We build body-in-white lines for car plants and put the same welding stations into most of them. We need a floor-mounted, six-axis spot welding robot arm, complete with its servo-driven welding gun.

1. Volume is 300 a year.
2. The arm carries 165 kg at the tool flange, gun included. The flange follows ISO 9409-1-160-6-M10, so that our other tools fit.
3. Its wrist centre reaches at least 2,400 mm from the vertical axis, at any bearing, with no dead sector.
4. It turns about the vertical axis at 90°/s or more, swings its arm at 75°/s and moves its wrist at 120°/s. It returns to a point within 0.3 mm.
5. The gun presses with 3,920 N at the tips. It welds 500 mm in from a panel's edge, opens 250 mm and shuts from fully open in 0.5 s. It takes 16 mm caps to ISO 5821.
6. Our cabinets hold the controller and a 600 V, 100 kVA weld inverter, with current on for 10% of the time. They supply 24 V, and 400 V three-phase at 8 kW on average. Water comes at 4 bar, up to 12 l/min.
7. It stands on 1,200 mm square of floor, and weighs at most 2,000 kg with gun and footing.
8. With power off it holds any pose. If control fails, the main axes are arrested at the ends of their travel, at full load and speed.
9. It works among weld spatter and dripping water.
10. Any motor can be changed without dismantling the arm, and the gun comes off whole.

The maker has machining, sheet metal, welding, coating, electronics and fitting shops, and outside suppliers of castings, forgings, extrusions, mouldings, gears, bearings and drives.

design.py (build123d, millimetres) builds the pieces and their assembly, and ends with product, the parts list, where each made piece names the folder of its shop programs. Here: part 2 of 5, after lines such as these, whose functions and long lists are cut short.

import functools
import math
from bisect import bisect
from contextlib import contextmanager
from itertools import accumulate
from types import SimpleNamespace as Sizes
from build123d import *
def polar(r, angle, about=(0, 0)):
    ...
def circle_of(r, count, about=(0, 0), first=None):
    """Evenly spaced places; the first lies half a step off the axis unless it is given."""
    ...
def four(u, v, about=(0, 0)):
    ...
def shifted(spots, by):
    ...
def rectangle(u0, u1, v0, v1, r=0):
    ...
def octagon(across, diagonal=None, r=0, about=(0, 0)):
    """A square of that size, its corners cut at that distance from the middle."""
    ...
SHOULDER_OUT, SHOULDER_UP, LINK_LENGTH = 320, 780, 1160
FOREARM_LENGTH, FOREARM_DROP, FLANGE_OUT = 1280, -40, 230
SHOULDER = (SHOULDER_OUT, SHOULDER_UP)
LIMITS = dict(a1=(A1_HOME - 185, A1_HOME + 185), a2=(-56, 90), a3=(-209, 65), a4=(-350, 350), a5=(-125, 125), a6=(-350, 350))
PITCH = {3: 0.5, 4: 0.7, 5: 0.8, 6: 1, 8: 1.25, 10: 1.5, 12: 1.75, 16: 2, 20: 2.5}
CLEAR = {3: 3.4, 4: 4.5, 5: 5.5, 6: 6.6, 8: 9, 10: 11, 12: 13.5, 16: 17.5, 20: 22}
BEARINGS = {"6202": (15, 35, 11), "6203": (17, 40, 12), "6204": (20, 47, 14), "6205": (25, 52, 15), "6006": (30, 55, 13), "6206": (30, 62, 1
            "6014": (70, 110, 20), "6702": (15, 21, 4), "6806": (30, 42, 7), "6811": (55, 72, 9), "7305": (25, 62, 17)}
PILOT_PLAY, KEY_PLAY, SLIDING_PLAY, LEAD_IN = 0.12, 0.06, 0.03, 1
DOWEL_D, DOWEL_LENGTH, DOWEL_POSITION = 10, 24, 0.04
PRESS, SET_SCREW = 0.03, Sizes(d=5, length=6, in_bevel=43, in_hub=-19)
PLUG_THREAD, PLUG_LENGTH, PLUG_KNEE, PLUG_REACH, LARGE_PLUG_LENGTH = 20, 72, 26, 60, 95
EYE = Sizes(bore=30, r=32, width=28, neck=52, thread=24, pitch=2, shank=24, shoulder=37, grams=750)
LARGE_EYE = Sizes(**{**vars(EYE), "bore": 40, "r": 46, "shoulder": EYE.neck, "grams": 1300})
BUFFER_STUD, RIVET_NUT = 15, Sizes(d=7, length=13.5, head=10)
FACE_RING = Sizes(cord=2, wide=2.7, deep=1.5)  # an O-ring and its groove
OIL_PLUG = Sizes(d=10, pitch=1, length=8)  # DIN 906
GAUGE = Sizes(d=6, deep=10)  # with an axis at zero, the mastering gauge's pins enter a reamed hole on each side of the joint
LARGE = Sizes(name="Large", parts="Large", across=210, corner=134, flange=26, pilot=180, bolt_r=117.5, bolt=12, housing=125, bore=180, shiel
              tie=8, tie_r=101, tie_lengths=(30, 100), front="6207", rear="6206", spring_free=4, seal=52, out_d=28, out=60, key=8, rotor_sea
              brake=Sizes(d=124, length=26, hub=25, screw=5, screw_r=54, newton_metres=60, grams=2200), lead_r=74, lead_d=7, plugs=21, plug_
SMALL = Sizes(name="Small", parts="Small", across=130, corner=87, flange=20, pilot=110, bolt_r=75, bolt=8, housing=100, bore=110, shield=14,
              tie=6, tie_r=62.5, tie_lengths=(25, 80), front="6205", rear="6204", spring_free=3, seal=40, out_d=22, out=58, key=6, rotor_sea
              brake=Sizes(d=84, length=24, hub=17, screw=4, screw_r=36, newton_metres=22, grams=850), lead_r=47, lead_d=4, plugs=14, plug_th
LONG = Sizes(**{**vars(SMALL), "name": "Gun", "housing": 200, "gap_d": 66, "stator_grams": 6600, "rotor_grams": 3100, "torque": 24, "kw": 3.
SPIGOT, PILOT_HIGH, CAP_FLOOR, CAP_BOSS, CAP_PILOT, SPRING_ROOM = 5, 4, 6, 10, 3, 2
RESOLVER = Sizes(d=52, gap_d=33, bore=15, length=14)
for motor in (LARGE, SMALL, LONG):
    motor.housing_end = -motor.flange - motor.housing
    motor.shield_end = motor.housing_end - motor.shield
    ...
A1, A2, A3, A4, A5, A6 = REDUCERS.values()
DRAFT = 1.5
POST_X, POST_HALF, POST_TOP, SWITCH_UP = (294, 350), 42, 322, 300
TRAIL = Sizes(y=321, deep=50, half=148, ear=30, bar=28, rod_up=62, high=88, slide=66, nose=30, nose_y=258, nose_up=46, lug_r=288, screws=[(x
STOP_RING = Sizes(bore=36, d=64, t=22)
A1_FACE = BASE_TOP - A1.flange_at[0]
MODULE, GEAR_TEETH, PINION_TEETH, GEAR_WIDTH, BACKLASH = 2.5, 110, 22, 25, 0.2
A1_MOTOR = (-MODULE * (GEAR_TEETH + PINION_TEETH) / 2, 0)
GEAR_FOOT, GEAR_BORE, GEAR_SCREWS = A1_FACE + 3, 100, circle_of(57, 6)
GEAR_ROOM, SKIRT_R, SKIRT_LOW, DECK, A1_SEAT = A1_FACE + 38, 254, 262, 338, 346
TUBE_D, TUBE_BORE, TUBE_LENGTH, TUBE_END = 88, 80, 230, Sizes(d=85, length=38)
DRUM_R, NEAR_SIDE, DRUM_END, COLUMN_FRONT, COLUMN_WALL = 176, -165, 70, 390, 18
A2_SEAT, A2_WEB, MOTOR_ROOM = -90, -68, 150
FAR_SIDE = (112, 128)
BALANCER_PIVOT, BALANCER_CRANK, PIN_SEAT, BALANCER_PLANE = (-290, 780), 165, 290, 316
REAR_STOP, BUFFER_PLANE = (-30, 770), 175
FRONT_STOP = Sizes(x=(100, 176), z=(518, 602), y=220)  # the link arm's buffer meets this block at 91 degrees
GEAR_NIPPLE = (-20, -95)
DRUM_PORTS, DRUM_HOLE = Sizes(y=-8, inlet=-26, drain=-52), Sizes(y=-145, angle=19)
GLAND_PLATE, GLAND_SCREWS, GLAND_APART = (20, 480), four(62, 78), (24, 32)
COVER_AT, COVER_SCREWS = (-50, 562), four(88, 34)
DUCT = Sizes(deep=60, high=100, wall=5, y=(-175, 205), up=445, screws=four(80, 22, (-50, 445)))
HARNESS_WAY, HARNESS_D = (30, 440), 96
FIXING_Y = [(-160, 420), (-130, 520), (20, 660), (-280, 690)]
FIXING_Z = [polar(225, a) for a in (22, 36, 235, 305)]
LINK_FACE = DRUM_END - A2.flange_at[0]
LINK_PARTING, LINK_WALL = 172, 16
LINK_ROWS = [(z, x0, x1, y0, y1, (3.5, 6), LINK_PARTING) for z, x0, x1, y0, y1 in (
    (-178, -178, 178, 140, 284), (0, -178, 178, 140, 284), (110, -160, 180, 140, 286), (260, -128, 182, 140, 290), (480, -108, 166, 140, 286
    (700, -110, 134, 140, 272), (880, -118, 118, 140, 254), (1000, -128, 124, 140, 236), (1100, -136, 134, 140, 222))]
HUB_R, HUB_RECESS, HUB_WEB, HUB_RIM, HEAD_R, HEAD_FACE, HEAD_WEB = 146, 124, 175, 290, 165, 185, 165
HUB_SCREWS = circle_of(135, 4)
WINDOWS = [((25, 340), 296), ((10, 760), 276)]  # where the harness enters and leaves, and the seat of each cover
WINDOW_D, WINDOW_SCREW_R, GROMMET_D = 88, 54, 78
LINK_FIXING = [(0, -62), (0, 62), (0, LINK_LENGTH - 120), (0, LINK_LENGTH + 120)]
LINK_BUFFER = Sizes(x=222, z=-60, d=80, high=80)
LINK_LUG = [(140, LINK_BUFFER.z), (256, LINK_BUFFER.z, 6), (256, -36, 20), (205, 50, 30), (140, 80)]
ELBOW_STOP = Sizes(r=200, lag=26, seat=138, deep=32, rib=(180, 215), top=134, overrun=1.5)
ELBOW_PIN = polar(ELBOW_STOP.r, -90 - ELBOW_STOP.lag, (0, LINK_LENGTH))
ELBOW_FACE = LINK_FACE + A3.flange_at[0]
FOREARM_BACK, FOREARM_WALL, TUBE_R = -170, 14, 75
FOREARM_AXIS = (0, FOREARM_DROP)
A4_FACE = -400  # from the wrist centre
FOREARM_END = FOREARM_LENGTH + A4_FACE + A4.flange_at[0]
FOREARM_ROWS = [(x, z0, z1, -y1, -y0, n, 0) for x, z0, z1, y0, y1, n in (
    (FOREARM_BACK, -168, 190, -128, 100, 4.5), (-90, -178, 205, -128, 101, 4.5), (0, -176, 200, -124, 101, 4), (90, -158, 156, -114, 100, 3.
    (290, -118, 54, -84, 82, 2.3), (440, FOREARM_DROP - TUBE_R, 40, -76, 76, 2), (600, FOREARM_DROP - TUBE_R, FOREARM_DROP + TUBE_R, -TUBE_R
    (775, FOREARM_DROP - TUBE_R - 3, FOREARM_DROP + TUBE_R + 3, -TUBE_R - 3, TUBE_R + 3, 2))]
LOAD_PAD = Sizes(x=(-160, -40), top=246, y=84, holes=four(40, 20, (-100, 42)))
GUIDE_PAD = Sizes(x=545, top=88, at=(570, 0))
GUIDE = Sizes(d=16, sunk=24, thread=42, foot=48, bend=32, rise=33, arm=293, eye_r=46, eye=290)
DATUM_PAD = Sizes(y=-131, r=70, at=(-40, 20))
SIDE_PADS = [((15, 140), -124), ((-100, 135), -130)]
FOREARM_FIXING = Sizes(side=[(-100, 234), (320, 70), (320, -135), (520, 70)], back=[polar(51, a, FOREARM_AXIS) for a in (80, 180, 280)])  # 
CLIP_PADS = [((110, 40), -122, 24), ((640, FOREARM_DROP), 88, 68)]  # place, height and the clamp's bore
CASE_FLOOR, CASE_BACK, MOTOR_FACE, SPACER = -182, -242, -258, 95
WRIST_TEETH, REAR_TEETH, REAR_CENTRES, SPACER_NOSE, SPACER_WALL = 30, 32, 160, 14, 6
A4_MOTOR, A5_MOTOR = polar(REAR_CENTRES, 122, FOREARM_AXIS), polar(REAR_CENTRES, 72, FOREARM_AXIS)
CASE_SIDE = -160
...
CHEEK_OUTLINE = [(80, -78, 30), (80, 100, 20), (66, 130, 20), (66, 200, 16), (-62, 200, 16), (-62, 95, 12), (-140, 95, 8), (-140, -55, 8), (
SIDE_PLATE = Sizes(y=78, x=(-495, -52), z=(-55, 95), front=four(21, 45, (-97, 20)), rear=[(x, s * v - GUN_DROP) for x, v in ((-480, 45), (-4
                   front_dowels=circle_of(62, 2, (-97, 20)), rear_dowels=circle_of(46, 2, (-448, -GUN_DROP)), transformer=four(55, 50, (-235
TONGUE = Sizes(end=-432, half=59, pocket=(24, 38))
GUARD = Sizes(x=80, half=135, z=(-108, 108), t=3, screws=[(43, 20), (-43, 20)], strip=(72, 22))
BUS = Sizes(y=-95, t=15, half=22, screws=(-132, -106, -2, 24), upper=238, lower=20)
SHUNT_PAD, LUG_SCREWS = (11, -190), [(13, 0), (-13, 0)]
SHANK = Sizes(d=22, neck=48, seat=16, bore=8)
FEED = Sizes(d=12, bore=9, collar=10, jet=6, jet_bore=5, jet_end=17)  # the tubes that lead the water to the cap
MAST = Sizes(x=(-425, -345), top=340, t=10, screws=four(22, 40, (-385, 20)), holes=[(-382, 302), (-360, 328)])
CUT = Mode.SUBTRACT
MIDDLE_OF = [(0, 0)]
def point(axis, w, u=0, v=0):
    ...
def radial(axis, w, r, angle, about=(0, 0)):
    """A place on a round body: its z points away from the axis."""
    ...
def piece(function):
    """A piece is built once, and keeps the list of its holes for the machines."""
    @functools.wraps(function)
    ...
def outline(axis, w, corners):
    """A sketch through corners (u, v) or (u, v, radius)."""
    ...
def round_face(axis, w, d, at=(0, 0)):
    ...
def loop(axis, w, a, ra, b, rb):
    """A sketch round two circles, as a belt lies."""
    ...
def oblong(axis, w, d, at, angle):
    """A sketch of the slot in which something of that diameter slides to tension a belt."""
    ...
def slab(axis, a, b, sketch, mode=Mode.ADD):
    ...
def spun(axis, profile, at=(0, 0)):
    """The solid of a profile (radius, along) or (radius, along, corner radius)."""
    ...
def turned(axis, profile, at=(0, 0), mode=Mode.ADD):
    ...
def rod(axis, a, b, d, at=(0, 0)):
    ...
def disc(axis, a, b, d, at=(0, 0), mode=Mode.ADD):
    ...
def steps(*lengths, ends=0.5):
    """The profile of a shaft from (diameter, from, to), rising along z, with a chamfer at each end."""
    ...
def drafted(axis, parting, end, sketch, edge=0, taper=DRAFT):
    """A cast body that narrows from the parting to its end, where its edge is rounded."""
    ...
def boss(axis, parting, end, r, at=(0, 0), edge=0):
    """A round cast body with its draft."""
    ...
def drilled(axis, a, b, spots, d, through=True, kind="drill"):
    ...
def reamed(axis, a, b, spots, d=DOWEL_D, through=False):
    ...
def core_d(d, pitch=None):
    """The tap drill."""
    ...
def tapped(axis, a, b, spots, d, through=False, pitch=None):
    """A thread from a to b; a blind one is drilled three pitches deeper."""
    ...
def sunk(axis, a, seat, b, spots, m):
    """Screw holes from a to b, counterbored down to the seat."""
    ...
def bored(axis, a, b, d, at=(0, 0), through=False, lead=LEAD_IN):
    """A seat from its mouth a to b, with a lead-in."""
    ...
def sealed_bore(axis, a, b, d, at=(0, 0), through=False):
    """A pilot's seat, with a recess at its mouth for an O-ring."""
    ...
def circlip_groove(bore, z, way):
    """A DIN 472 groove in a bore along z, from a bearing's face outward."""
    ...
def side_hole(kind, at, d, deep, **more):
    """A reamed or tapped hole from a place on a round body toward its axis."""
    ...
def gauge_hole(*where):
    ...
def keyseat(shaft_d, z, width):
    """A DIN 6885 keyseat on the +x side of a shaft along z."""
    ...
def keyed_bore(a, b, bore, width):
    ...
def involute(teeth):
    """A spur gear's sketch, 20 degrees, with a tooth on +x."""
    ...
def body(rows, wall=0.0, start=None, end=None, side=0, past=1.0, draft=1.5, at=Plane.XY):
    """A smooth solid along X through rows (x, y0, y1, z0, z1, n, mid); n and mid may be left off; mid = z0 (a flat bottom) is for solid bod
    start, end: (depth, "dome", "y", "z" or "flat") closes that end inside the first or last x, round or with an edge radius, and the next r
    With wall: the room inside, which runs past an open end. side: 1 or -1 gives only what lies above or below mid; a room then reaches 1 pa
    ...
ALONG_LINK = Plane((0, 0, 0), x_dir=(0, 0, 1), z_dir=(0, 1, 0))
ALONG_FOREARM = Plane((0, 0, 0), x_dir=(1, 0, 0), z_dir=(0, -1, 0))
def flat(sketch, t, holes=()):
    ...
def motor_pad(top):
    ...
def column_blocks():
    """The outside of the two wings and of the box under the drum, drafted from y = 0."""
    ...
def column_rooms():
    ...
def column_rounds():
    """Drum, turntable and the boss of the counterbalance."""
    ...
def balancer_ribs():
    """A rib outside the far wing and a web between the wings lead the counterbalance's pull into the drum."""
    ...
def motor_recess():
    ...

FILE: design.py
@functools.cache
def column_casting():
    with BuildPart() as column:
        add(column_blocks())
        slab("y", NEAR_SIDE - 1, DRUM_END, rectangle(COLUMN_FRONT, COLUMN_FRONT + 20, 370, 780), CUT)
        add(column_rooms(), mode=CUT)
        add(column_rounds())
        add(balancer_ribs())
        add(motor_pad(A1_SEAT))
        slab("y", FAR_SIDE[0] + 4, 225, rectangle(REAR_STOP[0] - 28, REAR_STOP[0] + 28, REAR_STOP[1] - 45, REAR_STOP[1] + 30, 6))
        slab("y", DRUM_END - 20, FRONT_STOP.y, rectangle(*FRONT_STOP.x, *FRONT_STOP.z, 6))
        slab("y", -TRAIL.nose / 2, TRAIL.nose / 2, [(SKIRT_R - 10, SKIRT_LOW), (TRAIL.lug_r, SKIRT_LOW, 3), (TRAIL.lug_r, SKIRT_LOW + 30, 10), (SKIRT_R - 10, DECK - 10)])
        add(motor_recess(), mode=CUT)
        turned("y", [(0, A2_WEB), (A2.body + 5, A2_WEB, 8), (A2.body + 5, DRUM_END - 34), (0, DRUM_END - 34)], SHOULDER, CUT)
        disc("z", A1_FACE, GEAR_ROOM, 296, mode=CUT)
        disc("z", A1_FACE, A1_SEAT, 70, A1_MOTOR, CUT)
        disc("y", FAR_SIDE[0], PIN_SEAT, PIN.core, BALANCER_PIVOT, CUT)
        disc("y", FAR_SIDE[0] - 1, FAR_SIDE[1] + 1, HARNESS_D, HARNESS_WAY, CUT)
        slab("y", NEAR_SIDE - 1, NEAR_SIDE + COLUMN_WALL, rectangle(GLAND_PLATE[0] - 48, GLAND_PLATE[0] + 48, GLAND_PLATE[1] - 62, GLAND_PLATE[1] + 62, 20), CUT)
        slab("x", COLUMN_FRONT - COLUMN_WALL, COLUMN_FRONT, rectangle(COVER_AT[0] - 70, COVER_AT[0] + 70, COVER_AT[1] - 26, COVER_AT[1] + 26, 16), CUT)
    return column.part


def pin_seat(at):
    bored("y", PIN_SEAT, PIN_SEAT - PIN.deep - 2, PIN.shank, at, lead=PIN.fillet)
    tapped("y", PIN_SEAT, PIN_SEAT - 15, shifted([(u, -v) for u, v in PIN.screws], at), 6)


on_drum = lambda y, angle: radial("y", y, DRUM_R, angle, SHOULDER)


@piece
def make_column():
    with BuildPart() as column:
        add(column_casting())
        bored("y", DRUM_END, DRUM_END - 34, 2 * A2.body, SHOULDER, through=True)
        tapped("y", DRUM_END, DRUM_END - 24, shifted(A2.ring, SHOULDER), A2.ring_m)
        sealed_bore("y", A2_SEAT, A2_WEB, LARGE.pilot, SHOULDER, through=True)
        tapped("y", A2_SEAT, A2_WEB, circle_of(LARGE.bolt_r, 4, SHOULDER), LARGE.bolt, through=True)
        pin_seat(BALANCER_PIVOT)
        sealed_bore("z", A1_SEAT, A1_SEAT - SPIGOT, LARGE.pilot, A1_MOTOR)
        tapped("z", A1_SEAT, GEAR_ROOM, circle_of(LARGE.bolt_r, 4, A1_MOTOR)[::3], LARGE.bolt, through=True)
        tapped("z", A1_SEAT, A1_SEAT - 22, circle_of(LARGE.bolt_r, 4, A1_MOTOR)[1:3], LARGE.bolt)
        bored("z", GEAR_ROOM, DECK + 3, TUBE_D, through=True, lead=0)
        tapped("z", A1_FACE, A1_FACE + 33, A1.hub, A1.hub_m)
        reamed("z", A1_FACE, A1_FACE + 14, [A1.dowel])
        tapped("z", A1_FACE, DECK, FIXING_Z, 8, through=True)  # for the fixture
        tapped("z", GEAR_ROOM, DECK + 1, [GEAR_NIPPLE], 8, through=True)
        tapped("y", SKIRT_R, SKIRT_R - 24, [(0, SWITCH_UP)], 12)  # the home switch's dog
        tapped("y", NEAR_SIDE, NEAR_SIDE + COLUMN_WALL, shifted(GLAND_SCREWS, GLAND_PLATE), 6, through=True)
        tapped("y", NEAR_SIDE, NEAR_SIDE + COLUMN_WALL, FIXING_Y[:3], 8, through=True)
        tapped("y", FAR_SIDE[1], FAR_SIDE[0], FIXING_Y, 8, through=True)
        tapped("x", COLUMN_FRONT, COLUMN_FRONT - COLUMN_WALL, shifted(COVER_SCREWS, COVER_AT), 6, through=True)
        tapped("x", COLUMN_FRONT, COLUMN_FRONT - COLUMN_WALL, DUCT.screws, 10, through=True)
        tapped("z", REAR_STOP[1] + 30, REAR_STOP[1] + 27 - BUFFER_STUD, [(REAR_STOP[0], BUFFER_PLANE)], 10)
        for at, d, pitch in ((on_drum(DRUM_PORTS.y, DRUM_PORTS.inlet), 8, PITCH[8]), (on_drum(DRUM_PORTS.y, DRUM_PORTS.drain), OIL_PLUG.d, OIL_PLUG.pitch), (on_drum(DRUM_HOLE.y, DRUM_HOLE.angle), 10, PITCH[10])):
            side_hole("tap", at, d, DRUM_R - A2.body - 4, through=True, pitch=pitch)
        gauge_hole("y", DRUM_END - 18, DRUM_R - 1, -45, SHOULDER)
    return column.part


@piece
def make_centre_gear():
    with BuildPart() as gear:
        slab("z", 0, GEAR_WIDTH, involute(GEAR_TEETH))
        disc("z", 0, GEAR_WIDTH, GEAR_BORE, mode=CUT)
        drilled("z", GEAR_WIDTH, 0, GEAR_SCREWS, CLEAR[6])
    return gear.part


@piece
def make_pinion():
    with BuildPart() as pinion:
        slab("z", 0, GEAR_WIDTH + 5, involute(PINION_TEETH))
        keyed_bore(0, GEAR_WIDTH + 5, LARGE.out_d - PRESS, LARGE.key)
    return pinion.part


@piece
def make_cable_tube():
    with BuildPart() as tube:
        turned("z", [(TUBE_BORE / 2, 0), (TUBE_END.d / 2 - 1, 0), (TUBE_END.d / 2, 3), (TUBE_END.d / 2, TUBE_END.length), (TUBE_D / 2 - 0.3, TUBE_END.length + 2),
                     (TUBE_D / 2 - 0.3, TUBE_LENGTH - 20), (TUBE_D / 2 + 0.04, TUBE_LENGTH - 18), (TUBE_D / 2 + 0.04, TUBE_LENGTH), (TUBE_BORE / 2, TUBE_LENGTH)])
    return tube.part


@piece
def make_gland_plate():
    with BuildPart() as plate:
        add(flat(rectangle(-74, 74, -90, 90, 12), 6, [(GLAND_SCREWS, CLEAR[6])]))
        tapped("z", 6, 0, four(*GLAND_APART), PLUG_THREAD, through=True, pitch=1.5)
    return plate.part


@piece
def make_front_cover():
    return flat(rectangle(-100, 100, -45, 45, 6), BOX.t, [(COVER_SCREWS, CLEAR[6])])


@piece
def make_fork_pocket():
    """A tube across the column's front; a bar through it lashes the robot to its pallet. It is lifted by the eye bolts of the base."""
    w, h, t = DUCT.deep, DUCT.high / 2, DUCT.wall
    with BuildPart() as tube:
        slab("y", *DUCT.y, rectangle(0, w, -h, h, 2 * t))
        slab("y", *DUCT.y, rectangle(t, w - t, -h + t, h - t, t), CUT)
        spots = [(u, v - DUCT.up) for u, v in DUCT.screws]
        drilled("x", w, w - t, spots, 18)
        drilled("x", 0, t, spots, CLEAR[10])
    return tube.part


# ================================================================ link arm
def head_recess():
    return spun("y", [(0, HEAD_FACE), (HEAD_R + 3, HEAD_FACE), (HEAD_R + 45, HUB_RIM), (0, HUB_RIM)], (0, LINK_LENGTH))


@functools.cache
def link_outside():
    with BuildPart() as link:
        add(body(LINK_ROWS, start=(-LINK_ROWS[0][0] - 1, "z"), at=ALONG_LINK))
        add(head_recess(), mode=CUT)
        both = lambda r, a, b: [(0, a), (r - 1, a), (r, LINK_PARTING), (r - (b - LINK_PARTING) * 0.027, b), (0, b)]
        turned("y", both(HEAD_R + 1, LINK_FACE, HEAD_FACE), (0, LINK_LENGTH))
        turned("y", both(HUB_R + 3, LINK_FACE, HUB_RIM))
        turned("y", both(50, LINK_FACE + 2, PIN_SEAT), (-BALANCER_CRANK, 0))
        add([drafted("y", LINK_PARTING, y, LINK_LUG, taper=1.1) for y in (LINK_FACE + 4, 2 * BUFFER_PLANE - LINK_FACE)])
        add(boss("y", LINK_PARTING - 12, ELBOW_STOP.seat, 30, ELBOW_PIN))
        add([boss("y", 220, seat, 66, at) for at, seat in WINDOWS])
        turned("y", [(0, HUB_WEB), (HUB_RECESS - 3, HUB_WEB), (HUB_RECESS, HUB_RIM + 6), (0, HUB_RIM + 6)], mode=CUT)
        disc("y", HUB_RIM, HUB_RIM + 9, 2 * HUB_R + 6, mode=CUT)
    return link.part


@functools.cache
def link_room():
    with BuildPart() as room:
        add(body([(40, *LINK_ROWS[1][1:]), *LINK_ROWS[2:8]], LINK_WALL, at=ALONG_LINK))
        disc("y", 100, 320, 2 * HUB_R - 4, mode=CUT)
        disc("y", 100, 320, 124, (-BALANCER_CRANK, 0), CUT)
        disc("y", 100, ELBOW_STOP.seat + ELBOW_STOP.deep + 10, 72, ELBOW_PIN, CUT)
        turned("y", [(0, 100), (HEAD_R + 12, 100), (HEAD_R + 12, HEAD_FACE - 14), (HEAD_R + 62, HUB_RIM + 4), (0, HUB_RIM + 4)], (0, LINK_LENGTH), CUT)
        for at, seat in WINDOWS:
            disc("y", 210, seat + 4, WINDOW_D, at)
    return room.part


@piece
def make_link_arm():
    elbow = (0, LINK_LENGTH)
    with BuildPart() as link:
        add(link_outside())
        add(link_room(), mode=CUT)
        disc("y", LINK_FACE, PIN_SEAT, PIN.core, (-BALANCER_CRANK, 0), CUT)
        pin_seat((-BALANCER_CRANK, 0))
        bored("y", ELBOW_STOP.seat, ELBOW_STOP.seat + ELBOW_STOP.deep, STOP_RING.bore, ELBOW_PIN)
        tapped("z", LINK_BUFFER.z, LINK_BUFFER.z + BUFFER_STUD + 3, [(LINK_BUFFER.x, BUFFER_PLANE)], 10)
        gauge_hole("y", LINK_PARTING, LINK_ROWS[1][2] + 1, -45)
        gauge_hole("y", LINK_FACE + 15, HEAD_R + 1, 0, elbow)
        bored("y", LINK_FACE, HUB_WEB, A2.spigot, through=True)
        drilled("y", LINK_FACE, HUB_WEB, A2.hub, CLEAR[A2.hub_m])
        reamed("y", LINK_FACE, LINK_FACE + 14, [A2.dowel])
        tapped("y", HUB_RIM, HUB_RIM - 12, HUB_SCREWS, 6)
        bored("y", LINK_FACE, HEAD_WEB, 2 * A3.body, elbow)
        sealed_bore("y", HEAD_FACE, HEAD_WEB, LARGE.pilot, elbow, through=True)
        drilled("y", HEAD_FACE, LINK_FACE, shifted(A3.ring, elbow), CLEAR[A3.ring_m])
        tapped("y", HEAD_FACE, HEAD_WEB, circle_of(LARGE.bolt_r, 4, elbow), LARGE.bolt, through=True)
        tapped("y", HUB_WEB, LINK_FACE, LINK_FIXING[:2], 8, through=True)  # to jack it off the reducer
        tapped("y", HEAD_FACE, HEAD_WEB, LINK_FIXING[2:3], 8, through=True)  # grease in and out
        tapped("y", HEAD_FACE, HEAD_WEB, LINK_FIXING[3:], OIL_PLUG.d, through=True, pitch=OIL_PLUG.pitch)
        for at, seat in WINDOWS:
            tapped("y", seat, seat - 9, circle_of(WINDOW_SCREW_R, 4, at), 5)
    return link.part


@piece
def make_stop_pin():
    with BuildPart() as pin:
        turned("z", steps((STOP_RING.bore + 2 * PRESS, -ELBOW_STOP.deep, STOP_RING.t), ends=1))
    return pin.part


@piece
def make_hub_cover():
    return flat(round_face("z", 0, 2 * HUB_R - 4), BOX.t, [(HUB_SCREWS, CLEAR[6]), ([(-BALANCER_CRANK, 0)], PIN.flange + 4)])


@piece
def make_window_cover():
    return flat(round_face("z", 0, 124), BOX.t, [(circle_of(WINDOW_SCREW_R, 4), CLEAR[5]), (MIDDLE_OF, GROMMET_D)])


# ================================================================ counterbalance
@piece
def make_balancer_pin():
    """Pressed in and screwed down by its flange. At 34 kN it bends with 72 MPa in the shank and 76 at the journal's fillet."""
    collar, r, journal = BALANCER_PLANE - EYE.width / 2 - PIN_SEAT - 0.2, PIN.shank / 2 + 0.02, LARGE_EYE.bore / 2 - 0.02
    end = collar + EYE.width + 0.4
    with BuildPart() as pin:
        turned("z", [(0, -PIN.deep), (r - 1, -PIN.deep), (r, 1 - PIN.deep), (r, 0, PIN.fillet), (PIN.flange / 2, 0), (PIN.flange / 2, PIN.flange_t), (PIN.shoulder / 2, PIN.flange_t),
                     (PIN.shoulder / 2 - 2, collar), (journal, collar, PIN.fillet), (journal, end - 1), (journal - 1, end), (0, end)])
        sunk("z", PIN.flange_t, PIN.flange_t - 6, 0, PIN.screws, 6)
        tapped("z", end, end - 20, MIDDLE_OF, 12)
    return pin.part


@piece
def make_barrel():
    (a, b), (seat, deep) = BARREL.z, BARREL.ring_seat
    with BuildPart() as barrel:
        turned("z", [(BARREL.bore / 2, a + BARREL.entry[1]), (BARREL.entry[0] / 2, a), (BARREL.d / 2, a), (BARREL.d / 2, b), (seat / 2, b), (seat / 2, b - deep), (BARREL.bore / 2, b - deep)])
    return barrel.part


@piece
def make_barrel_cap():
    with BuildPart() as cap:
        slab("z", BARREL.back, BARREL.z[0], octagon(BARREL.block, 66))
        disc("z", BARREL.z[0], BARREL.z[0] + SPIGOT, BARREL.bore - 0.3)
        tapped("z", BARREL.back, BARREL.z[0] + SPIGOT, MIDDLE_OF, EYE.thread, through=True, pitch=EYE.pitch)
        tapped("z", BARREL.z[0], BARREL.back, BARREL.ties, 12, through=True)
        drilled("z", BARREL.back, BARREL.z[0] + SPIGOT, [(0, 24)], 4)  # the breather
    return cap.part


OIL_PORT = BARREL.z[1] + 14


@piece
def make_barrel_head():
    top = BARREL.z[1] + BARREL.head
    with BuildPart() as head:
        slab("z", BARREL.z[1], top, octagon(BARREL.block, 66))
        disc("z", BARREL.z[1] - SPIGOT, BARREL.z[1], BARREL.bore - 0.3)
        bored("z", BARREL.z[1] - SPIGOT, top - BARREL.lip, BARREL.seal[0])  # the oil holds the seal against the lip
        bored("z", top, top - BARREL.lip, BARREL.rod + 0.3, through=True, lead=0)
        drilled("z", top, BARREL.z[1], BARREL.ties, CLEAR[12])
        # two accumulators; the filling valve and the pressure switch
        for axis, s, thread, pitch, way, across in (("x", 1, 18, 1.5, 8, [0]), ("y", 1, 18, 1.5, 8, [0]), ("x", -1, 10, 1, 4, [BARREL.ports, -BARREL.ports])):
            spots = [(u, OIL_PORT) for u in across]
            tapped(axis, s * BARREL.block / 2, s * (BARREL.block / 2 - 15), spots, thread, pitch=pitch)
            drilled(axis, s * (BARREL.block / 2 - 18), s * (BARREL.seal[0] / 2 - 8), spots, way)
    return head.part


@piece
def make_piston_rod():
    with BuildPart() as bar:
        turned("z", steps((BARREL.rod, 0, BARREL.rod_length), ends=1))
        tapped("z", BARREL.rod_length, BARREL.rod_length - EYE.shank - 4, MIDDLE_OF, EYE.thread, pitch=EYE.pitch)
        tapped("z", 0, 28, MIDDLE_OF, 16)
    return bar.part


@piece
def make_piston():
    """It is centred on the rod's end, and runs on two guide bands with a seal between them."""
    with BuildPart() as piston:
        turned("z", steps((PISTON.d, *PISTON.z)))
        for root, a, b in (PISTON.seal, *PISTON.bands):
            turned("z", rectangle(root / 2, PISTON.d, a, b), mode=CUT)
        for d, a, b in ((PISTON.recess, PISTON.z[0], PISTON.seat), (CLEAR[16], PISTON.seat, 0), (BARREL.rod + 0.06, 0, PISTON.z[1])):
            disc("z", a, b, d, mode=CUT)
    return piston.part


# ================================================================ forearm
def elbow_recess():
    return spun("y", [(0, ELBOW_FACE), (A3.body + 3, ELBOW_FACE), (A3.body + 5, 125), (0, 125)])


def forearm_pads():
    """As cast, before their tops are milled."""
    return ([drafted("y", 0, y, rectangle(*LOAD_PAD.x, 150, LOAD_PAD.top + 4, 10), edge=5) for y in (LOAD_PAD.y, -20)]
            + [drafted("y", 0, y, rectangle(GUIDE_PAD.x - 45, GUIDE_PAD.x + 45, 10, GUIDE_PAD.top + 3, 6), edge=3) for y in (20, -20)])


def stop_rib():
    """It fills the angle that the stop pin's ring doesn't sweep."""
    spare = math.degrees(math.asin(STOP_RING.d / 2 / ELBOW_STOP.r)) + ELBOW_STOP.overrun
    first, last = LIMITS["a3"][1] - 90 - ELBOW_STOP.lag + spare, LIMITS["a3"][0] + 270 - ELBOW_STOP.lag - spare
    inner, outer = ([point("y", ELBOW_STOP.top, *polar(r, a)) for a in (first, (first + last) / 2, last)] for r in ELBOW_STOP.rib)
    top = Face(Wire([Edge.make_three_point_arc(*inner), Edge.make_line(inner[2], outer[2]), Edge.make_three_point_arc(*outer[::-1]), Edge.make_line(outer[0], inner[0])]))
    return drafted("y", ELBOW_STOP.top, 0, top, taper=-DRAFT)


@functools.cache
def forearm_outside():
    with BuildPart() as arm:
        add(body(FOREARM_ROWS, at=ALONG_FOREARM))
        turned("x", [(0, FOREARM_END - 130), (TUBE_R - 4, FOREARM_END - 130), (A4.flange, FOREARM_END - 50, 30), (A4.flange, FOREARM_END), (0, FOREARM_END)], FOREARM_AXIS)
        add(forearm_pads())
        add([drafted("y", 0, y, rectangle(295, 345, -148, 84, 6), edge=4) for y in (24, -24)])
        slab("z", LOAD_PAD.top, LOAD_PAD.top + 9, rectangle(-170, -30, -30, 100), CUT)
        slab("z", GUIDE_PAD.top, GUIDE_PAD.top + 9, rectangle(500, 620, -30, 30), CUT)
        add([boss("y", 0, top, 20, at, edge=3) for at, top, *_ in CLIP_PADS + SIDE_PADS])
        add(stop_rib())
        add(boss("y", -90, DATUM_PAD.y, DATUM_PAD.r, DATUM_PAD.at, edge=3))
        add(elbow_recess(), mode=CUT)
    return arm.part


@functools.cache
def forearm_room():
    with BuildPart() as room:
        add(body([(FOREARM_BACK + 31, *FOREARM_ROWS[1][1:]), *FOREARM_ROWS[2:]], FOREARM_WALL, at=ALONG_FOREARM))
        disc("y", ELBOW_FACE - 24, 130, 2 * (A3.body + 18), mode=CUT)
        turned("x", [(0, FOREARM_END - 125), (TUBE_R - 18, FOREARM_END - 125), (A4.body + 4, FOREARM_END - 50, 14), (A4.body + 4, FOREARM_END - 24), (0, FOREARM_END - 24)], FOREARM_AXIS)
        slab("z", 170, LOAD_PAD.top - 24, rectangle(LOAD_PAD.x[0] + 24, LOAD_PAD.x[1] - 16, -6, 50, 10))
        disc("x", FOREARM_BACK - 5, FOREARM_BACK + 40, 66, FOREARM_AXIS)
        slab("x", FOREARM_BACK + 35, A3.body + 30, shifted([(10, -36), (32, -12), (32, 12), (10, 36)], FOREARM_AXIS))  # the shafts pass the reducer's seat
    return room.part


@piece
def make_forearm():
    with BuildPart() as arm:
        add(forearm_outside())
        add(forearm_room(), mode=CUT)
        bored("y", ELBOW_FACE, ELBOW_FACE - 24, A3.spigot, through=True)
        tapped("y", ELBOW_FACE, ELBOW_FACE - 24, A3.hub, A3.hub_m, through=True)
        reamed("y", ELBOW_FACE, ELBOW_FACE - 14, [A3.dowel])
        bored("x", FOREARM_END, FOREARM_END - 24, 2 * A4.body, FOREARM_AXIS, through=True)
        tapped("x", FOREARM_END, FOREARM_END - 16, shifted(A4.ring, FOREARM_AXIS), A4.ring_m)
        bored("x", FOREARM_BACK, FOREARM_BACK + BEARINGS["6811"][2] + 2, BEARINGS["6811"][1] + SLIDING_PLAY, FOREARM_AXIS)
        tapped("x", FOREARM_BACK, FOREARM_BACK + 21, CASE_SCREWS, 10)
        tapped("z", LOAD_PAD.top, LOAD_PAD.top - 14, LOAD_PAD.holes, 10)
        tapped("z", GUIDE_PAD.top, GUIDE_PAD.top - GUIDE.sunk - 4, [GUIDE_PAD.at], GUIDE.d)
        for at, top, *_ in CLIP_PADS + SIDE_PADS:
            tapped("y", top, top - math.copysign(12, top), [at], 8)
        reamed("x", FOREARM_BACK, FOREARM_BACK + DOWEL_LENGTH / 2, CASE_DOWELS)
        drilled("y", LOAD_PAD.y, -20, FOREARM_FIXING.side[:1], 8.4)
        drilled("y", 24, -24, FOREARM_FIXING.side[1:], 8.4)
        drilled("x", FOREARM_BACK, FOREARM_BACK + 48, FOREARM_FIXING.back, CLEAR[6])
        drilled("x", FOREARM_BACK, FOREARM_BACK + 10, FOREARM_FIXING.back, 18, through=False)
        gauge_hole("y", ELBOW_STOP.top - 12, ELBOW_STOP.rib[1] + 1, 0)
        gauge_hole("x", FOREARM_END - 10, A4.flange, 150, FOREARM_AXIS)
    return arm.part


@piece
def make_belt_case():
    with BuildPart() as case:
        slab("x", CASE_BACK, FOREARM_BACK, CASE_OUTLINE)
        slab("x", CASE_BACK, CASE_FLOOR, CASE_POCKET, CUT)
        disc("x", CASE_FLOOR, FOREARM_BACK, 66, FOREARM_AXIS, CUT)
        drilled("x", FOREARM_BACK, CASE_FLOOR, CASE_SCREWS, CLEAR[10])
        tapped("x", CASE_BACK, CASE_BACK + 14, PLATE_SCREWS, 6)
        reamed("x", FOREARM_BACK, CASE_FLOOR, CASE_DOWELS, through=True)
        reamed("x", CASE_BACK, CASE_BACK + DOWEL_LENGTH / 2, PLATE_DOWELS)
        tapped("x", FOREARM_BACK, FOREARM_BACK - 14, CASE_HOLES, 10)  # for the user's brackets
        tapped("y", CASE_SIDE, CASE_SIDE + 11, shifted(ELBOW_BOX.screws, BOX_AT), 6)
    return case.part


@piece
def make_motor_plate():
    with BuildPart() as plate:
        slab("x", MOTOR_FACE, CASE_BACK, CASE_OUTLINE)
        bored("x", MOTOR_FACE, CASE_BACK, SMALL.pilot, FOREARM_AXIS, through=True)
        for at in (A4_MOTOR, A5_MOTOR):
            slab("x", MOTOR_FACE, CASE_BACK, oblong("x", MOTOR_FACE, SMALL.pilot, at, 90), CUT)
        for at in (A4_MOTOR, A5_MOTOR, FOREARM_AXIS):
            tapped("x", MOTOR_FACE, CASE_BACK, circle_of(SMALL.bolt_r, 4, at), SMALL.bolt, through=True)
        reamed("x", MOTOR_FACE, CASE_BACK, PLATE_DOWELS, through=True)
        sunk("x", MOTOR_FACE, MOTOR_FACE + 8, CASE_BACK, PLATE_SCREWS, 6)
    return plate.part

@piece
def make_motor_spacer():
    """Its nose holds the middle shaft's rear bearing, which floats."""
    with BuildPart() as spacer:
        slab("z", -SPACER, 0, octagon(SMALL.across, SMALL.corner))
        disc("z", 0, SPACER_NOSE, SMALL.pilot - 2 * SLIDING_PLAY)
        disc("z", -SPACER, -SPACER_WALL, 96, mode=CUT)
        disc("z", -SPACER_WALL, SPACER_NOSE, 48, mode=CUT)
        bored("z", SPACER_NOSE, SPACER_NOSE - BEARINGS["6006"][2] - 2, BEARINGS["6006"][1] + SLIDING_PLAY)
        bored("z", -SPACER, SPIGOT - SPACER, SMALL.pilot)
        drilled("z", -SPACER, 0, SMALL.bolts, CLEAR[SMALL.bolt])
    return spacer.part


def shaft_profile(s):
    """Behind its seat halfway it is relieved, so that the bearing slips along to there."""
    rear = [(s.d, s.x[0], s.relief[0]), (s.d - RELIEF, *s.relief), (s.d, s.relief[1], s.collar[0])] if s.relief else [(s.d, s.x[0], s.collar[0])]
    return steps(*rear, (s.drawn, *s.collar), (s.d, s.collar[1], s.x[1]), ends=0.3)


def wrist_shaft(s):
    """Along z, in the forearm's lengths; the tubes come honed, and the next shaft's bearings float in them."""
    (a, b), r = s.x, (s.bore + SLIDING_PLAY) / 2
    with BuildPart() as shaft:
        turned("z", shaft_profile(s))
        if s.bore:
            turned("z", [(0, a), (r, a), (r, b - 0.5), (r + 0.45, b), (0, b)], mode=CUT)
        for z in s.keys:
            keyseat(s.d, z, 5)
    return shaft.part


SPACER_SEAL = (35, BEARINGS["6006"][1], 8)


@piece
def make_a5_spacer():
    """One is the bearing's shoulder. The other takes the bevel's thrust, and the oil seal runs on it; its length is matched at assembly, and sets the backlash."""
    length, bore, r = A5_SPACER, MIDDLE.d / 2 + 0.03, SPACER_SEAL[0] / 2
    with BuildPart() as spacer:
        turned("z", [(bore, 0), (r, 0), (r, length - 0.5), (r - 0.5, length), (bore, length)])
    return spacer.part


@piece
def make_outer_shaft():
    return wrist_shaft(OUTER)


@piece
def make_middle_shaft():
    return wrist_shaft(MIDDLE)


@piece
def make_inner_shaft():
    return wrist_shaft(INNER)


@piece
def make_hose_guide():
    """A bent rod on the forearm, with an eye that keeps the gun's cables off the wrist."""
    with BuildPart() as guide:
        with BuildLine(Plane.XZ):
            foot = Line((0, 0), (0, GUIDE.foot))
            knee = JernArc(foot @ 1, foot % 1, GUIDE.bend, GUIDE.rise - 90)
            arm = Line(knee @ 1, knee @ 1 + (knee % 1) * GUIDE.arm)
            JernArc(arm @ 1, arm % 1, GUIDE.eye_r, -GUIDE.eye)
        sweep(round_face("z", 0, GUIDE.d))
    return guide.part


# ================================================================ wrist
def fork_side(y, less=0):
    """A round head that blends into a straight arm."""
    angle = 180 - math.degrees(math.asin((FORK_TAIL + FORK_WAIST) / (FORK_HEAD + FORK_WAIST)))
    centre = polar(FORK_HEAD + FORK_WAIST, angle)
    blend = [polar(FORK_WAIST + less, a, centre) for a in (angle + 180, (angle + 450) / 2, 270)] + [(A5_APEX, FORK_TAIL - less)]
    up, down = ([point("y", y, u, s * v) for u, v in blend] for s in (1, -1))
    return Face(Wire([Edge.make_three_point_arc(down[0], point("y", y, FORK_HEAD - less), up[0]), Edge.make_three_point_arc(*up[:3]), Edge.make_line(*up[2:]),
                      Edge.make_three_point_arc(up[3], point("y", y, A5_APEX - FORK_TAIL + less), down[3]), Edge.make_line(down[3], down[2]), Edge.make_three_point_arc(*down[2::-1])]))


@functools.cache
def fork_casting():
    with BuildPart() as fork:
        for s in (1, -1):
            arm = drafted("y", s * FORK_GAP, s * FORK_SIDE, fork_side(s * FORK_GAP, -2))
            add(arm.fillet(8, arm.faces().sort_by(Axis.Y)[0 if s > 0 else -1].edges()))
        slab("y", -FORK_GAP - 10, FORK_GAP + 10, rectangle(A5_APEX - FORK_TAIL + 1, ROOT_FRONT, -ROOT_HALF, ROOT_HALF, ROOT_HALF - 1))
        slab("x", A4_FACE + 5, A5_APEX - 10, rectangle(-80, 80, -ROOT_HALF + 3, ROOT_HALF - 3, 30))
        disc("x", A4_FACE, A4_FACE + ROOT_FLANGE, 2 * A4.carrier)
        slab("y", -72, 72, rectangle(A5_APEX - 48, ROOT_FRONT - 13, -ROOT_HALF + 11, ROOT_HALF - 11, 38), CUT)
        disc("x", A4_FACE, A5_APEX, 74, mode=CUT)
        disc("x", *NOSE_SEAT, BEARINGS["6202"][1] + 16)
        for s in (1, -1):
            add(drafted("y", s * FORK_SIDE, s * FORK_FLOOR, fork_side(s * FORK_SIDE, FORK_RIM - 1)), mode=CUT)
    return fork.part


CARTRIDGES = [(A5_APEX, 1), (A6_APEX, -1), (0, -1)]


@piece
def make_fork():
    with BuildPart() as fork:
        add(fork_casting())
        sealed_bore("x", A4_FACE, A4_FACE + 8, A4.spigot)
        drilled("x", A4_FACE, A4_FACE + ROOT_FLANGE, A4.hub, CLEAR[A4.hub_m])
        reamed("x", A4_FACE, A4_FACE + 13, [A4.dowel])
        bored("x", *NOSE_SEAT, BEARINGS["6202"][1] + SLIDING_PLAY, lead=0)
        reamed("y", -FORK_FLOOR, -FORK_GAP, [WRIST_GAUGE], GAUGE.d, through=True)
        for s in (1, -1):
            drilled("y", s * FORK_FLOOR, s * FORK_GAP, FORK_FIXING, CLEAR[6])
        gauge_hole("x", A4_FACE + ROOT_FLANGE / 2, A4.carrier, 150)
        bored("y", FORK_FLOOR, FORK_GAP, 2 * A5.body, through=True)
        tapped("y", FORK_FLOOR, FORK_GAP, A5.ring, A5.ring_m, through=True)
        for x, s in CARTRIDGES:
            bored("y", s * FORK_FLOOR, s * (72 if x else FORK_GAP), SLEEVE.d, (x, 0), through=True)
            tapped("y", s * FORK_FLOOR, s * (FORK_FLOOR - 12), shifted(SLEEVE.screws, (x, 0)), 5)
        for s in (1, -1):
            tapped("y", s * FORK_SIDE, s * (FORK_SIDE - 13), FORK_SCREWS, 5)
            tapped("y", s * FORK_FLOOR, s * FORK_GAP, shifted([IDLERS[s]], (IDLER.throw, 0)), 8, through=True)
            tapped("z", s * ROOT_HALF, s * (ROOT_HALF - 11), [FORK_PLUGS], OIL_PLUG.d, through=True, pitch=OIL_PLUG.pitch)
    return fork.part


@functools.cache
def cover_casting():
    with BuildPart() as cover:
        add(drafted("y", FORK_SIDE, COVER_TOP, fork_side(FORK_SIDE, -1), edge=4, taper=2))
        add(drafted("y", FORK_SIDE, COVER_ROOM, fork_side(FORK_SIDE, FORK_RIM - 1), edge=2, taper=2), mode=CUT)
    return cover.part


@piece
def make_wrist_cover():
    with BuildPart() as cover:
        add(cover_casting())
        sunk("y", COVER_TOP, COVER_TOP - 6, FORK_SIDE, FORK_SCREWS, 5)
    return cover.part


@functools.cache
def tilt_casting():
    with BuildPart() as tilt:
        turned("x", [(0, 0), (56, 0), (64, 60), (A6.flange, NOSE_END - 42, 20), (A6.flange, NOSE_END), (0, NOSE_END)])
        turned("y", [(0, TILT_SIDE), (TILT_R - 2.5, TILT_SIDE), (TILT_R, 0), (TILT_R - 1.5, A5_FACE), (0, A5_FACE)])
        turned("y", [(0, A5_FACE), (A5.body + 3, A5_FACE), (A5.body + 4.5, 100), (0, 100)], mode=CUT)
        disc("y", TILT_SIDE, 20, TILT_CORE, mode=CUT)
        turned("x", NOSE_ROOM, mode=CUT)
    return tilt.part


@piece
def make_tilt_housing():
    with BuildPart() as tilt:
        add(tilt_casting())
        bored("y", TILT_SIDE, TILT_SIDE + BEARINGS["6014"][2], BEARINGS["6014"][1] - PRESS)
        bored("y", TILT_SIDE + BEARINGS["6014"][2], TILT_SIDE + BEARINGS["6014"][2] + TILT_SEAL[2] + 1, TILT_SEAL[1])
        reamed("y", TILT_SIDE, TILT_SIDE + GAUGE.deep, [WRIST_GAUGE], GAUGE.d)
        gauge_hole("x", NOSE_END - 8, A6.flange, 90)
        for s in (1, -1):
            tapped("z", s * TILT_R, s * (TILT_CORE / 2 - 1), [TILT_PLUGS], OIL_PLUG.d, through=True, pitch=OIL_PLUG.pitch)
        bored("y", A5_FACE, A5_FACE - 8, A5.spigot)
        tapped("y", A5_FACE, A5_FACE - 21, A5.hub, A5.hub_m)
        reamed("y", A5_FACE, A5_FACE - 14, [A5.dowel])
        bored("x", NOSE_END, NOSE_END - 32, 2 * A6.body)
        tapped("x", NOSE_END, NOSE_END - 14, A6.ring, A6.ring_m)
    return tilt.part


@piece
def make_sleeve():
    """The bearing cartridge of a cross shaft; z from the bevel's apex."""
    _, d, b = BEARINGS["6203"]
    top, r = FORK_FLOOR + SLEEVE.flange_t, (SLEEVE.d - 0.06) / 2
    with BuildPart() as sleeve:
        turned("z", [(d / 2 + 0.5, BEVEL_BACK), (r - 1, BEVEL_BACK), (r, BEVEL_BACK + 1), (r, FORK_FLOOR), (SLEEVE.flange / 2, FORK_FLOOR), (SLEEVE.flange / 2, top), (d / 2 + 0.5, top), (d / 2, top - 0.5),
                     (d / 2, top - b), (SLEEVE.seal[1] / 2, top - b), (SLEEVE.seal[1] / 2, BEVEL_BACK + b), (d / 2, BEVEL_BACK + b), (d / 2, BEVEL_BACK + 0.5)])
        turned("z", rectangle(SLEEVE.d / 2 - FACE_RING.deep, r, SLEEVE.ring - FACE_RING.wide / 2, SLEEVE.ring + FACE_RING.wide / 2), mode=CUT)
        drilled("z", top, FORK_FLOOR, SLEEVE.screws, CLEAR[5])
    return sleeve.part


@piece
def make_cross_shaft():
    d, _, b = BEARINGS["6203"]
    a, c = BEVEL_BACK + b, FORK_FLOOR + SLEEVE.flange_t - b
    with BuildPart() as shaft:
        turned("z", steps((d, CROSS_SHAFT[0], a), (SLEEVE.seal[0], a, c), (d, c, CROSS_SHAFT[1])))
        for z in (BEVEL_KEY, WRIST_BELT):
            keyseat(d, z, 5)
    return shaft.part


@piece
def make_tool_flange():
    t, r = FLANGE_OUT - A6_FACE, TOOL.d / 2
    with BuildPart() as flange:
        turned("z", [(A6.spigot / 2 + 1, 0), (A6.carrier, 0), (A6.carrier, 8), (r - 1, 8), (r, 9), (r, t - 1), (r - 1, t), (TOOL.pilot / 2 + 1, t), (TOOL.pilot / 2, t - 1),
                     (TOOL.pilot / 2, t - TOOL.pilot_deep), (A6.spigot / 2, t - TOOL.pilot_deep), (A6.spigot / 2, 1)])
        sunk("z", t - TOOL.pilot_deep, t - TOOL.pilot_deep - 11, 0, A6.hub, A6.hub_m)
        reamed("z", 0, 13, [A6.dowel])
        tapped("z", t, 8, TOOL.screws, 10, through=True)
        reamed("z", t, t - 13, [TOOL.dowel])
        gauge_hole("z", t - 11, r, 90)
    return flange.part


# ================================================================ motors
@piece
def make_front_shield(m, slots=None):
    """slots: the direction in which the motor slides."""
    _, d, b = BEARINGS[m.front]
    with BuildPart() as shield:
        slab("z", -m.flange, 0, octagon(m.across, m.corner))
        disc("z", 0, PILOT_HIGH, m.pilot - PILOT_PLAY)
        disc("z", -m.flange - SPIGOT, -m.flange, m.bore - PILOT_PLAY)
        bored("z", -m.flange - SPIGOT, b - m.flange, d, lead=0.5)  # the fixed bearing lies between this shoulder and a circlip
        circlip_groove(d, -m.flange, -1)
        bored("z", PILOT_HIGH, b - m.flange, m.seal, through=True, lead=0.5)
        if slots is None:
            drilled("z", 0, -m.flange, m.bolts, CLEAR[m.bolt])
        else:
            for at in m.bolts:
                slab("z", -m.flange, 0, oblong("z", -m.flange, CLEAR[m.bolt], at, slots), CUT)
        sunk("z", 0, -m.tie - 1, -m.flange, m.ties, m.tie)
    return shield.part


def ribbed(m):
    """An octagon with three cooling grooves in each side."""
    a, apart, wide, deep = m.across / 2, m.across / 10, m.tie - 1, m.tie / 2
    side = [c for v in (-apart, 0, apart) for c in ((a, v - wide / 2), (a - deep, v - wide / 2), (a - deep, v + wide / 2), (a, v + wide / 2))] + [(a, a * math.tan(math.pi / 8))]
    return [polar(math.hypot(u, v), math.degrees(math.atan2(v, u)) + 45 * k) for k in range(8) for u, v in side]


@piece
def make_motor_housing(m):
    """A length of an eight-sided extrusion with four screw ports, bored for the stator."""
    with BuildPart() as housing:
        slab("z", m.housing_end, -m.flange, ribbed(m))
        disc("z", m.housing_end, -m.flange, m.bore, mode=CUT)
        add([rod("z", m.housing_end, -m.flange, core_d(m.tie), at) for at in m.ties], mode=CUT)
        for z, way in ((m.housing_end, 1), (-m.flange, -1)):
            tapped("z", z, z + way * 2.75 * m.tie, m.ties, m.tie)
    return housing.part


@piece
def make_rear_shield(m):
    _, d, b = BEARINGS[m.rear]
    top = m.housing_end + SPIGOT
    with BuildPart() as shield:
        slab("z", m.cap_face, m.housing_end, octagon(m.across))
        disc("z", m.shield_end, m.cap_face, m.cap_seat - PILOT_PLAY)  # centres the cap, and the resolver in it
        disc("z", m.housing_end, top, m.bore - PILOT_PLAY)
        bored("z", top, top - b - SPRING_ROOM, d + SLIDING_PLAY, lead=0.5)  # this bearing floats on a wave spring
        disc("z", m.shield_end, top, d - 10, mode=CUT)
        drilled("z", m.cap_face, m.housing_end, m.ties, CLEAR[m.tie])
        drilled("z", m.shield_end, top, [m.lead_way], m.lead_d + 4)  # for the stator's leads
        tapped("z", m.shield_end, m.shield_end + 2 * m.brake.screw + 2, m.brake_screws, m.brake.screw)
    return shield.part


PLUG_UP = 24


@piece
def make_motor_cap(m):
    floor = m.end + CAP_FLOOR
    with BuildPart() as cap:
        slab("z", m.end, m.cap_face, octagon(m.across))
        disc("z", m.end - CAP_BOSS, m.end, RESOLVER.d + 12)
        disc("z", floor, m.cap_face, m.cap_bore, mode=CUT)
        bored("z", m.cap_face, m.shield_end - 0.5, m.cap_seat, lead=0.5)
        bored("z", floor, floor - 12, RESOLVER.d + 0.04, lead=0.5)
        drilled("z", m.cap_face, m.end, m.ties, CLEAR[m.tie])
        for s, d in ((1, m.plug_thread), (-1, PLUG_THREAD)):
            tapped("x", m.across / 2, m.cap_bore / 2 - 8, [(s * m.plugs, m.end + PLUG_UP)], d, through=True, pitch=1.5)
    return cap.part


@piece
def make_motor_shaft(m):
    (front, _, _), (rear, _, b) = BEARINGS[m.front], BEARINGS[m.rear]
    top, collar = m.housing_end + SPIGOT, m.stack_top - m.stack
    with BuildPart() as shaft:
        turned("z", steps((RESOLVER.bore, m.end - 4, m.end + 14), (m.brake.hub, m.end + 14, top - b - 1), (rear, top - b - 1, top), (rear + 6, top, collar - 6), (m.rotor_seat + 5, collar - 6, collar),
                          (m.rotor_seat, collar, -m.flange), (front, -m.flange, 6), (m.out_d, 6, m.out)))
        keyseat(m.out_d, m.key_at, m.key)
        keyseat(m.brake.hub, m.brake_key, 5)
    return shaft.part


def make_large_motor_front_shield():
    return make_front_shield(LARGE)


def make_large_motor_housing():
    return make_motor_housing(LARGE)


def make_large_motor_rear_shield():
    return make_rear_shield(LARGE)


def make_large_motor_cap():
    return make_motor_cap(LARGE)


def make_large_motor_shaft():
    return make_motor_shaft(LARGE)


def make_small_motor_front_shield():
    return make_front_shield(SMALL, 0)


def make_small_motor_housing():
    return make_motor_housing(SMALL)


def make_small_motor_rear_shield():
    return make_rear_shield(SMALL)


def make_small_motor_cap():
    return make_motor_cap(SMALL)


def make_small_motor_shaft():
    return make_motor_shaft(SMALL)


def make_gun_motor_housing():
    return make_motor_housing(LONG)


def make_gun_motor_shaft():
    return make_motor_shaft(LONG)


# ================================================================ gun
TONGUE_POCKET = [(*at, 12) for at in four(*TONGUE.pocket, (0, -GUN_DROP))]
# the notch lets a key reach the two flange screws behind the plates, so that the gun comes off whole
SIDE_OUTLINE = rectangle(*SIDE_PLATE.x, *SIDE_PLATE.z, 8) + [(SIDE_PLATE.x[0] + u, s * SIDE_PLATE.notch[1] - GUN_DROP, r)
                                                            for u, s, r in ((0, 1, 0), (SIDE_PLATE.notch[0], 1, 9), (SIDE_PLATE.notch[0], -1, 9), (0, -1, 0))]


@piece
def make_gun_adapter():
    x, axis = -GUN_OUT, (0, -GUN_DROP)
    with BuildPart() as adapter:
        disc("x", x, SIDE_PLATE.x[0], TOOL.d, axis)
        disc("x", x - 6, x, TOOL.pilot - PILOT_PLAY, axis)
        slab("x", SIDE_PLATE.x[0], TONGUE.end, rectangle(-CHEEK[1], CHEEK[1], axis[1] - TONGUE.half, axis[1] + TONGUE.half, 6))
        slab("x", SIDE_PLATE.x[0], TONGUE.end, TONGUE_POCKET, CUT)
        sunk("x", SIDE_PLATE.x[0], SIDE_PLATE.x[0] - 11, x, shifted(TOOL.screws, (0, -GUN_DROP)), 10)
        reamed("x", x, x + 13, shifted([TOOL.dowel], axis))
        for s in (1, -1):
            tapped("y", s * CHEEK[1], s * (CHEEK[1] - 26), SIDE_PLATE.rear, 12)
            reamed("y", s * CHEEK[1], s * (CHEEK[1] - DOWEL_LENGTH / 2), SIDE_PLATE.rear_dowels)
    return adapter.part


@piece
def make_side_plate():
    """Both sides take the same plate; z is its thickness."""
    t = SIDE_PLATE.y - CHEEK[1]
    with BuildPart() as plate:
        slab("z", 0, t, SIDE_OUTLINE)
        reamed("z", t, 0, SIDE_PLATE.front_dowels + SIDE_PLATE.rear_dowels, through=True)
        drilled("z", t, 0, SIDE_PLATE.front + SIDE_PLATE.rear, CLEAR[12])
        tapped("z", t, 0, SIDE_PLATE.transformer, 10, through=True)
        tapped("z", t, 0, MAST.screws, 8, through=True)
    return plate.part


@piece
def make_pivot_plate():
    t = CHEEK[1] - CHEEK[0]
    with BuildPart() as plate:
        slab("z", 0, t, CHEEK_OUTLINE)
        bored("z", t, 0, PIVOT_D, through=True)
        drilled("z", t, 0, ARM_BOLTS, CLEAR[12])
        tapped("z", t, 0, SIDE_PLATE.front, 12, through=True)
        reamed("z", t, 0, SIDE_PLATE.front_dowels, through=True)
        tapped("x", GUARD.x, GUARD.x - 14, [(GUARD.screws[0][1], t / 2)], 6)
    return plate.part


@piece
def make_insulating_plate():
    return flat(rectangle(-56, 62, 90, 198, 10), CHEEK[0] - ARM_HALF, [(ARM_BOLTS, CLEAR[12])])


def nose_and_fork(way, eye):
    """The holder's clamp at the front of an arm and the fork at its rear, as cast."""
    z = way * HOLDER_UP
    ears = rectangle(CLAMP_BOLTS[0] - 17, CLAMP_BOLTS[1] + 17, z + way * 20, z + way * (CLAMP_UP + 14), 10)
    fork = [(eye[0] - EYE.r, eye[1] - EYE.r, EYE.r - 0.01), (eye[0] + 62, eye[1] - EYE.r + 2, 8), (eye[0] + 62, eye[1] + EYE.r - 2, 8), (eye[0] - EYE.r, eye[1] + EYE.r, EYE.r - 2)]
    return [spun("x", [(0, 292), (16, 292), (39, 338, 30), (39, CLAMP_END), (0, CLAMP_END)], (0, z)),
            *(drafted("y", 0, s * 23, ears, edge=3) for s in (1, -1)), *(drafted("y", 0, s * FORK_HALF, fork, edge=3) for s in (1, -1))]


def bus_boss(x, z):
    return drafted("y", 0, BUS.y, rectangle(x - 29, x + 29, z - BUS.half, z + BUS.half, 10))


def pockets(corners):
    return [drafted("y", s * (RIB_HALF + 1), s * WEB_HALF, corners, edge=4, taper=10) for s in (1, -1)]


ROOT_PAD = rectangle(-55, 61, 91, 197, 10)
BUS_PAD = (sum(BUS.screws[2:]) / 2, BUS.upper)


@functools.cache
def arm_casting(way):
    with BuildPart() as arm:
        add([drafted("y", 0, s * RIB_HALF, UPPER_OUTLINE if way > 0 else LOWER_OUTLINE, edge=4) for s in (1, -1)])
        add(pockets(UPPER_POCKET if way > 0 else LOWER_POCKET), mode=CUT)
        add(nose_and_fork(way, UPPER_EYE if way > 0 else LOWER_EYE))
        add([drafted("y", 0, s * ARM_HALF, ROOT_PAD) if way > 0 else boss("y", 0, s * ARM_HALF, HUB_D / 2) for s in (1, -1)])
        add(bus_boss(*(BUS_PAD if way > 0 else SHUNT_PAD)))
    return arm.part


def fork_gap(eye):
    return Solid.extrude(outline("z", eye[1] - 45, rectangle(eye[0] - 50, eye[0] + FORK_LONG, -FORK_SLOT, FORK_SLOT)), (0, 0, 90))


SLIT, SLIT_SAW = 3, 100


def slit(way):
    """Left by a slitting saw that runs in from the front."""
    z = way * (HOLDER_UP + 20 + SLIT_SAW / 2)
    return Solid.extrude(loop("y", -SLIT / 2, (CLAMP_BOLTS[0] + 8, z), SLIT_SAW / 2, (CLAMP_END + 60, z), SLIT_SAW / 2), (0, SLIT, 0))


def gun_arm(way, eye, pad):
    with BuildPart() as arm:
        add(arm_casting(way))
        add([fork_gap(eye), slit(way)], mode=CUT)
        bored("x", CLAMP_END, HOLDER_X[0], HOLDER_D, (0, way * HOLDER_UP))
        reamed("y", FORK_HALF, -FORK_HALF, [eye], EYE_PIN, through=True)
        clamp = [(x, way * (HOLDER_UP + CLAMP_UP)) for x in CLAMP_BOLTS]
        sunk("y", 30, 21, 0, clamp, 10)
        tapped("y", 0, -24, clamp, 10, through=True)
        tapped("y", BUS.y, BUS.y + 18, shifted(LUG_SCREWS, pad), 10)
        if way > 0:
            drilled("y", ARM_HALF, -ARM_HALF, ARM_BOLTS, 16)
            drilled("y", RIB_HALF, -RIB_HALF, [(-55, 262), (-128, 332)], 18)  # lifting holes
        else:
            bored("y", ARM_HALF, -ARM_HALF, BUSH_D, through=True)
            drilled("y", RIB_HALF, -RIB_HALF, [(10, -262), (0, -110)], 18)
    return arm.part


@piece
def make_fixed_arm():
    return gun_arm(1, UPPER_EYE, BUS_PAD)


@piece
def make_moving_arm():
    return gun_arm(-1, LOWER_EYE, SHUNT_PAD)


def headed_pin(d, length):
    with BuildPart() as pin:
        turned("z", steps((d - 0.04, -length, 0), (d + 12, 0, 8), ends=1))
        tapped("z", -length, 22 - length, MIDDLE_OF, 12)
    return pin.part


@piece
def make_pivot_pin():
    return headed_pin(PIVOT_D, 2 * CHEEK[1])


@piece
def make_eye_pin():
    return headed_pin(EYE_PIN, 2 * FORK_HALF)


@piece
def make_eye_bush():
    """Two of them insulate each eye of the actuator, which would else join the two arms."""
    bore, r, deep = (EYE_PIN + BUSH_OVERSIZE.eye) / 2, EYE.bore / 2 + 0.04, EYE.width / 2 - 0.5
    with BuildPart() as bush:
        turned("z", [(bore, -deep), (r - 0.5, -deep), (r, 0.5 - deep), (r, 0), (EYE.r - 8, 0), (EYE.r - 8, EYE_FLANGE), (bore, EYE_FLANGE)])
    return bush.part


@piece
def make_insulating_bush():
    flange, bore, r = CHEEK[0] - ARM_HALF - 0.1, (PIVOT_D + BUSH_OVERSIZE.pivot) / 2, BUSH_D / 2 + 0.03
    with BuildPart() as bush:
        turned("z", [(bore, 1 - ARM_HALF), (r - 1, 1 - ARM_HALF), (r, 2 - ARM_HALF), (r, 0), (38, 0), (38, flange), (bore, flange)])
    return bush.part


WATER_WAY, WATER_PORTS = core_d(20), (CLAMP_END + 22, CLAMP_END + 48)


@piece
def make_holder(side):
    """Along z in the gun's lengths; the shank stands on its +x side, the water comes in along y."""
    with BuildPart() as holder:
        turned("z", [(WATER_WAY / 2, HOLDER_X[0]), *steps((HOLDER_D - 0.04, *HOLDER_X), ends=2)[1:-1], (WATER_WAY / 2, HOLDER_X[1])])
        for z, s in zip(HOLDER_X, (1, -1)):
            tapped("z", z, z + s * 12, MIDDLE_OF, 20)
        slab("x", HOLDER_D / 2 - 3, HOLDER_D, rectangle(-20, 20, THROAT - 16, HOLDER_X[1]), CUT)
        reamed("x", HOLDER_D / 2 - 3, 2, [(0, THROAT)], SHANK.seat, through=True)
        tapped("y", side * HOLDER_D / 2, side * 5, [(0, z) for z in WATER_PORTS], 10, through=True, pitch=1)
    return holder.part


FEED_X = (sum(WATER_PORTS) / 2 - FEED.collar / 2, HOLDER_X[1] - 8)


@piece
def make_feed_tube():
    """Takes the water from the holder's rear port to the jet; the front plug shuts its end."""
    with BuildPart() as tube:
        turned("z", rectangle(FEED.bore / 2, FEED.d / 2, *FEED_X))
        drilled("x", FEED.d / 2, 2, [(0, THROAT)], FEED.jet + 0.1)
    return tube.part


@piece
def make_feed_collar():
    """Parts the flow from the return, between the holder's two ports."""
    with BuildPart() as collar:
        turned("z", rectangle(FEED.d / 2 + 0.05, WATER_WAY / 2 - 0.05, FEED_X[0], FEED_X[0] + FEED.collar))
    return collar.part


@piece
def make_jet_tube():
    """Runs through the shank into the cap; the water comes back round it."""
    with BuildPart() as tube:
        turned("z", rectangle(FEED.jet_bore / 2, FEED.jet / 2, FEED.jet_end, HOLDER_UP - 3))
    return tube.part


def make_upper_holder():
    return make_holder(-1)


def make_lower_holder():
    return make_holder(1)


SHANK_END = HOLDER_UP - HOLDER_D / 2 + 3
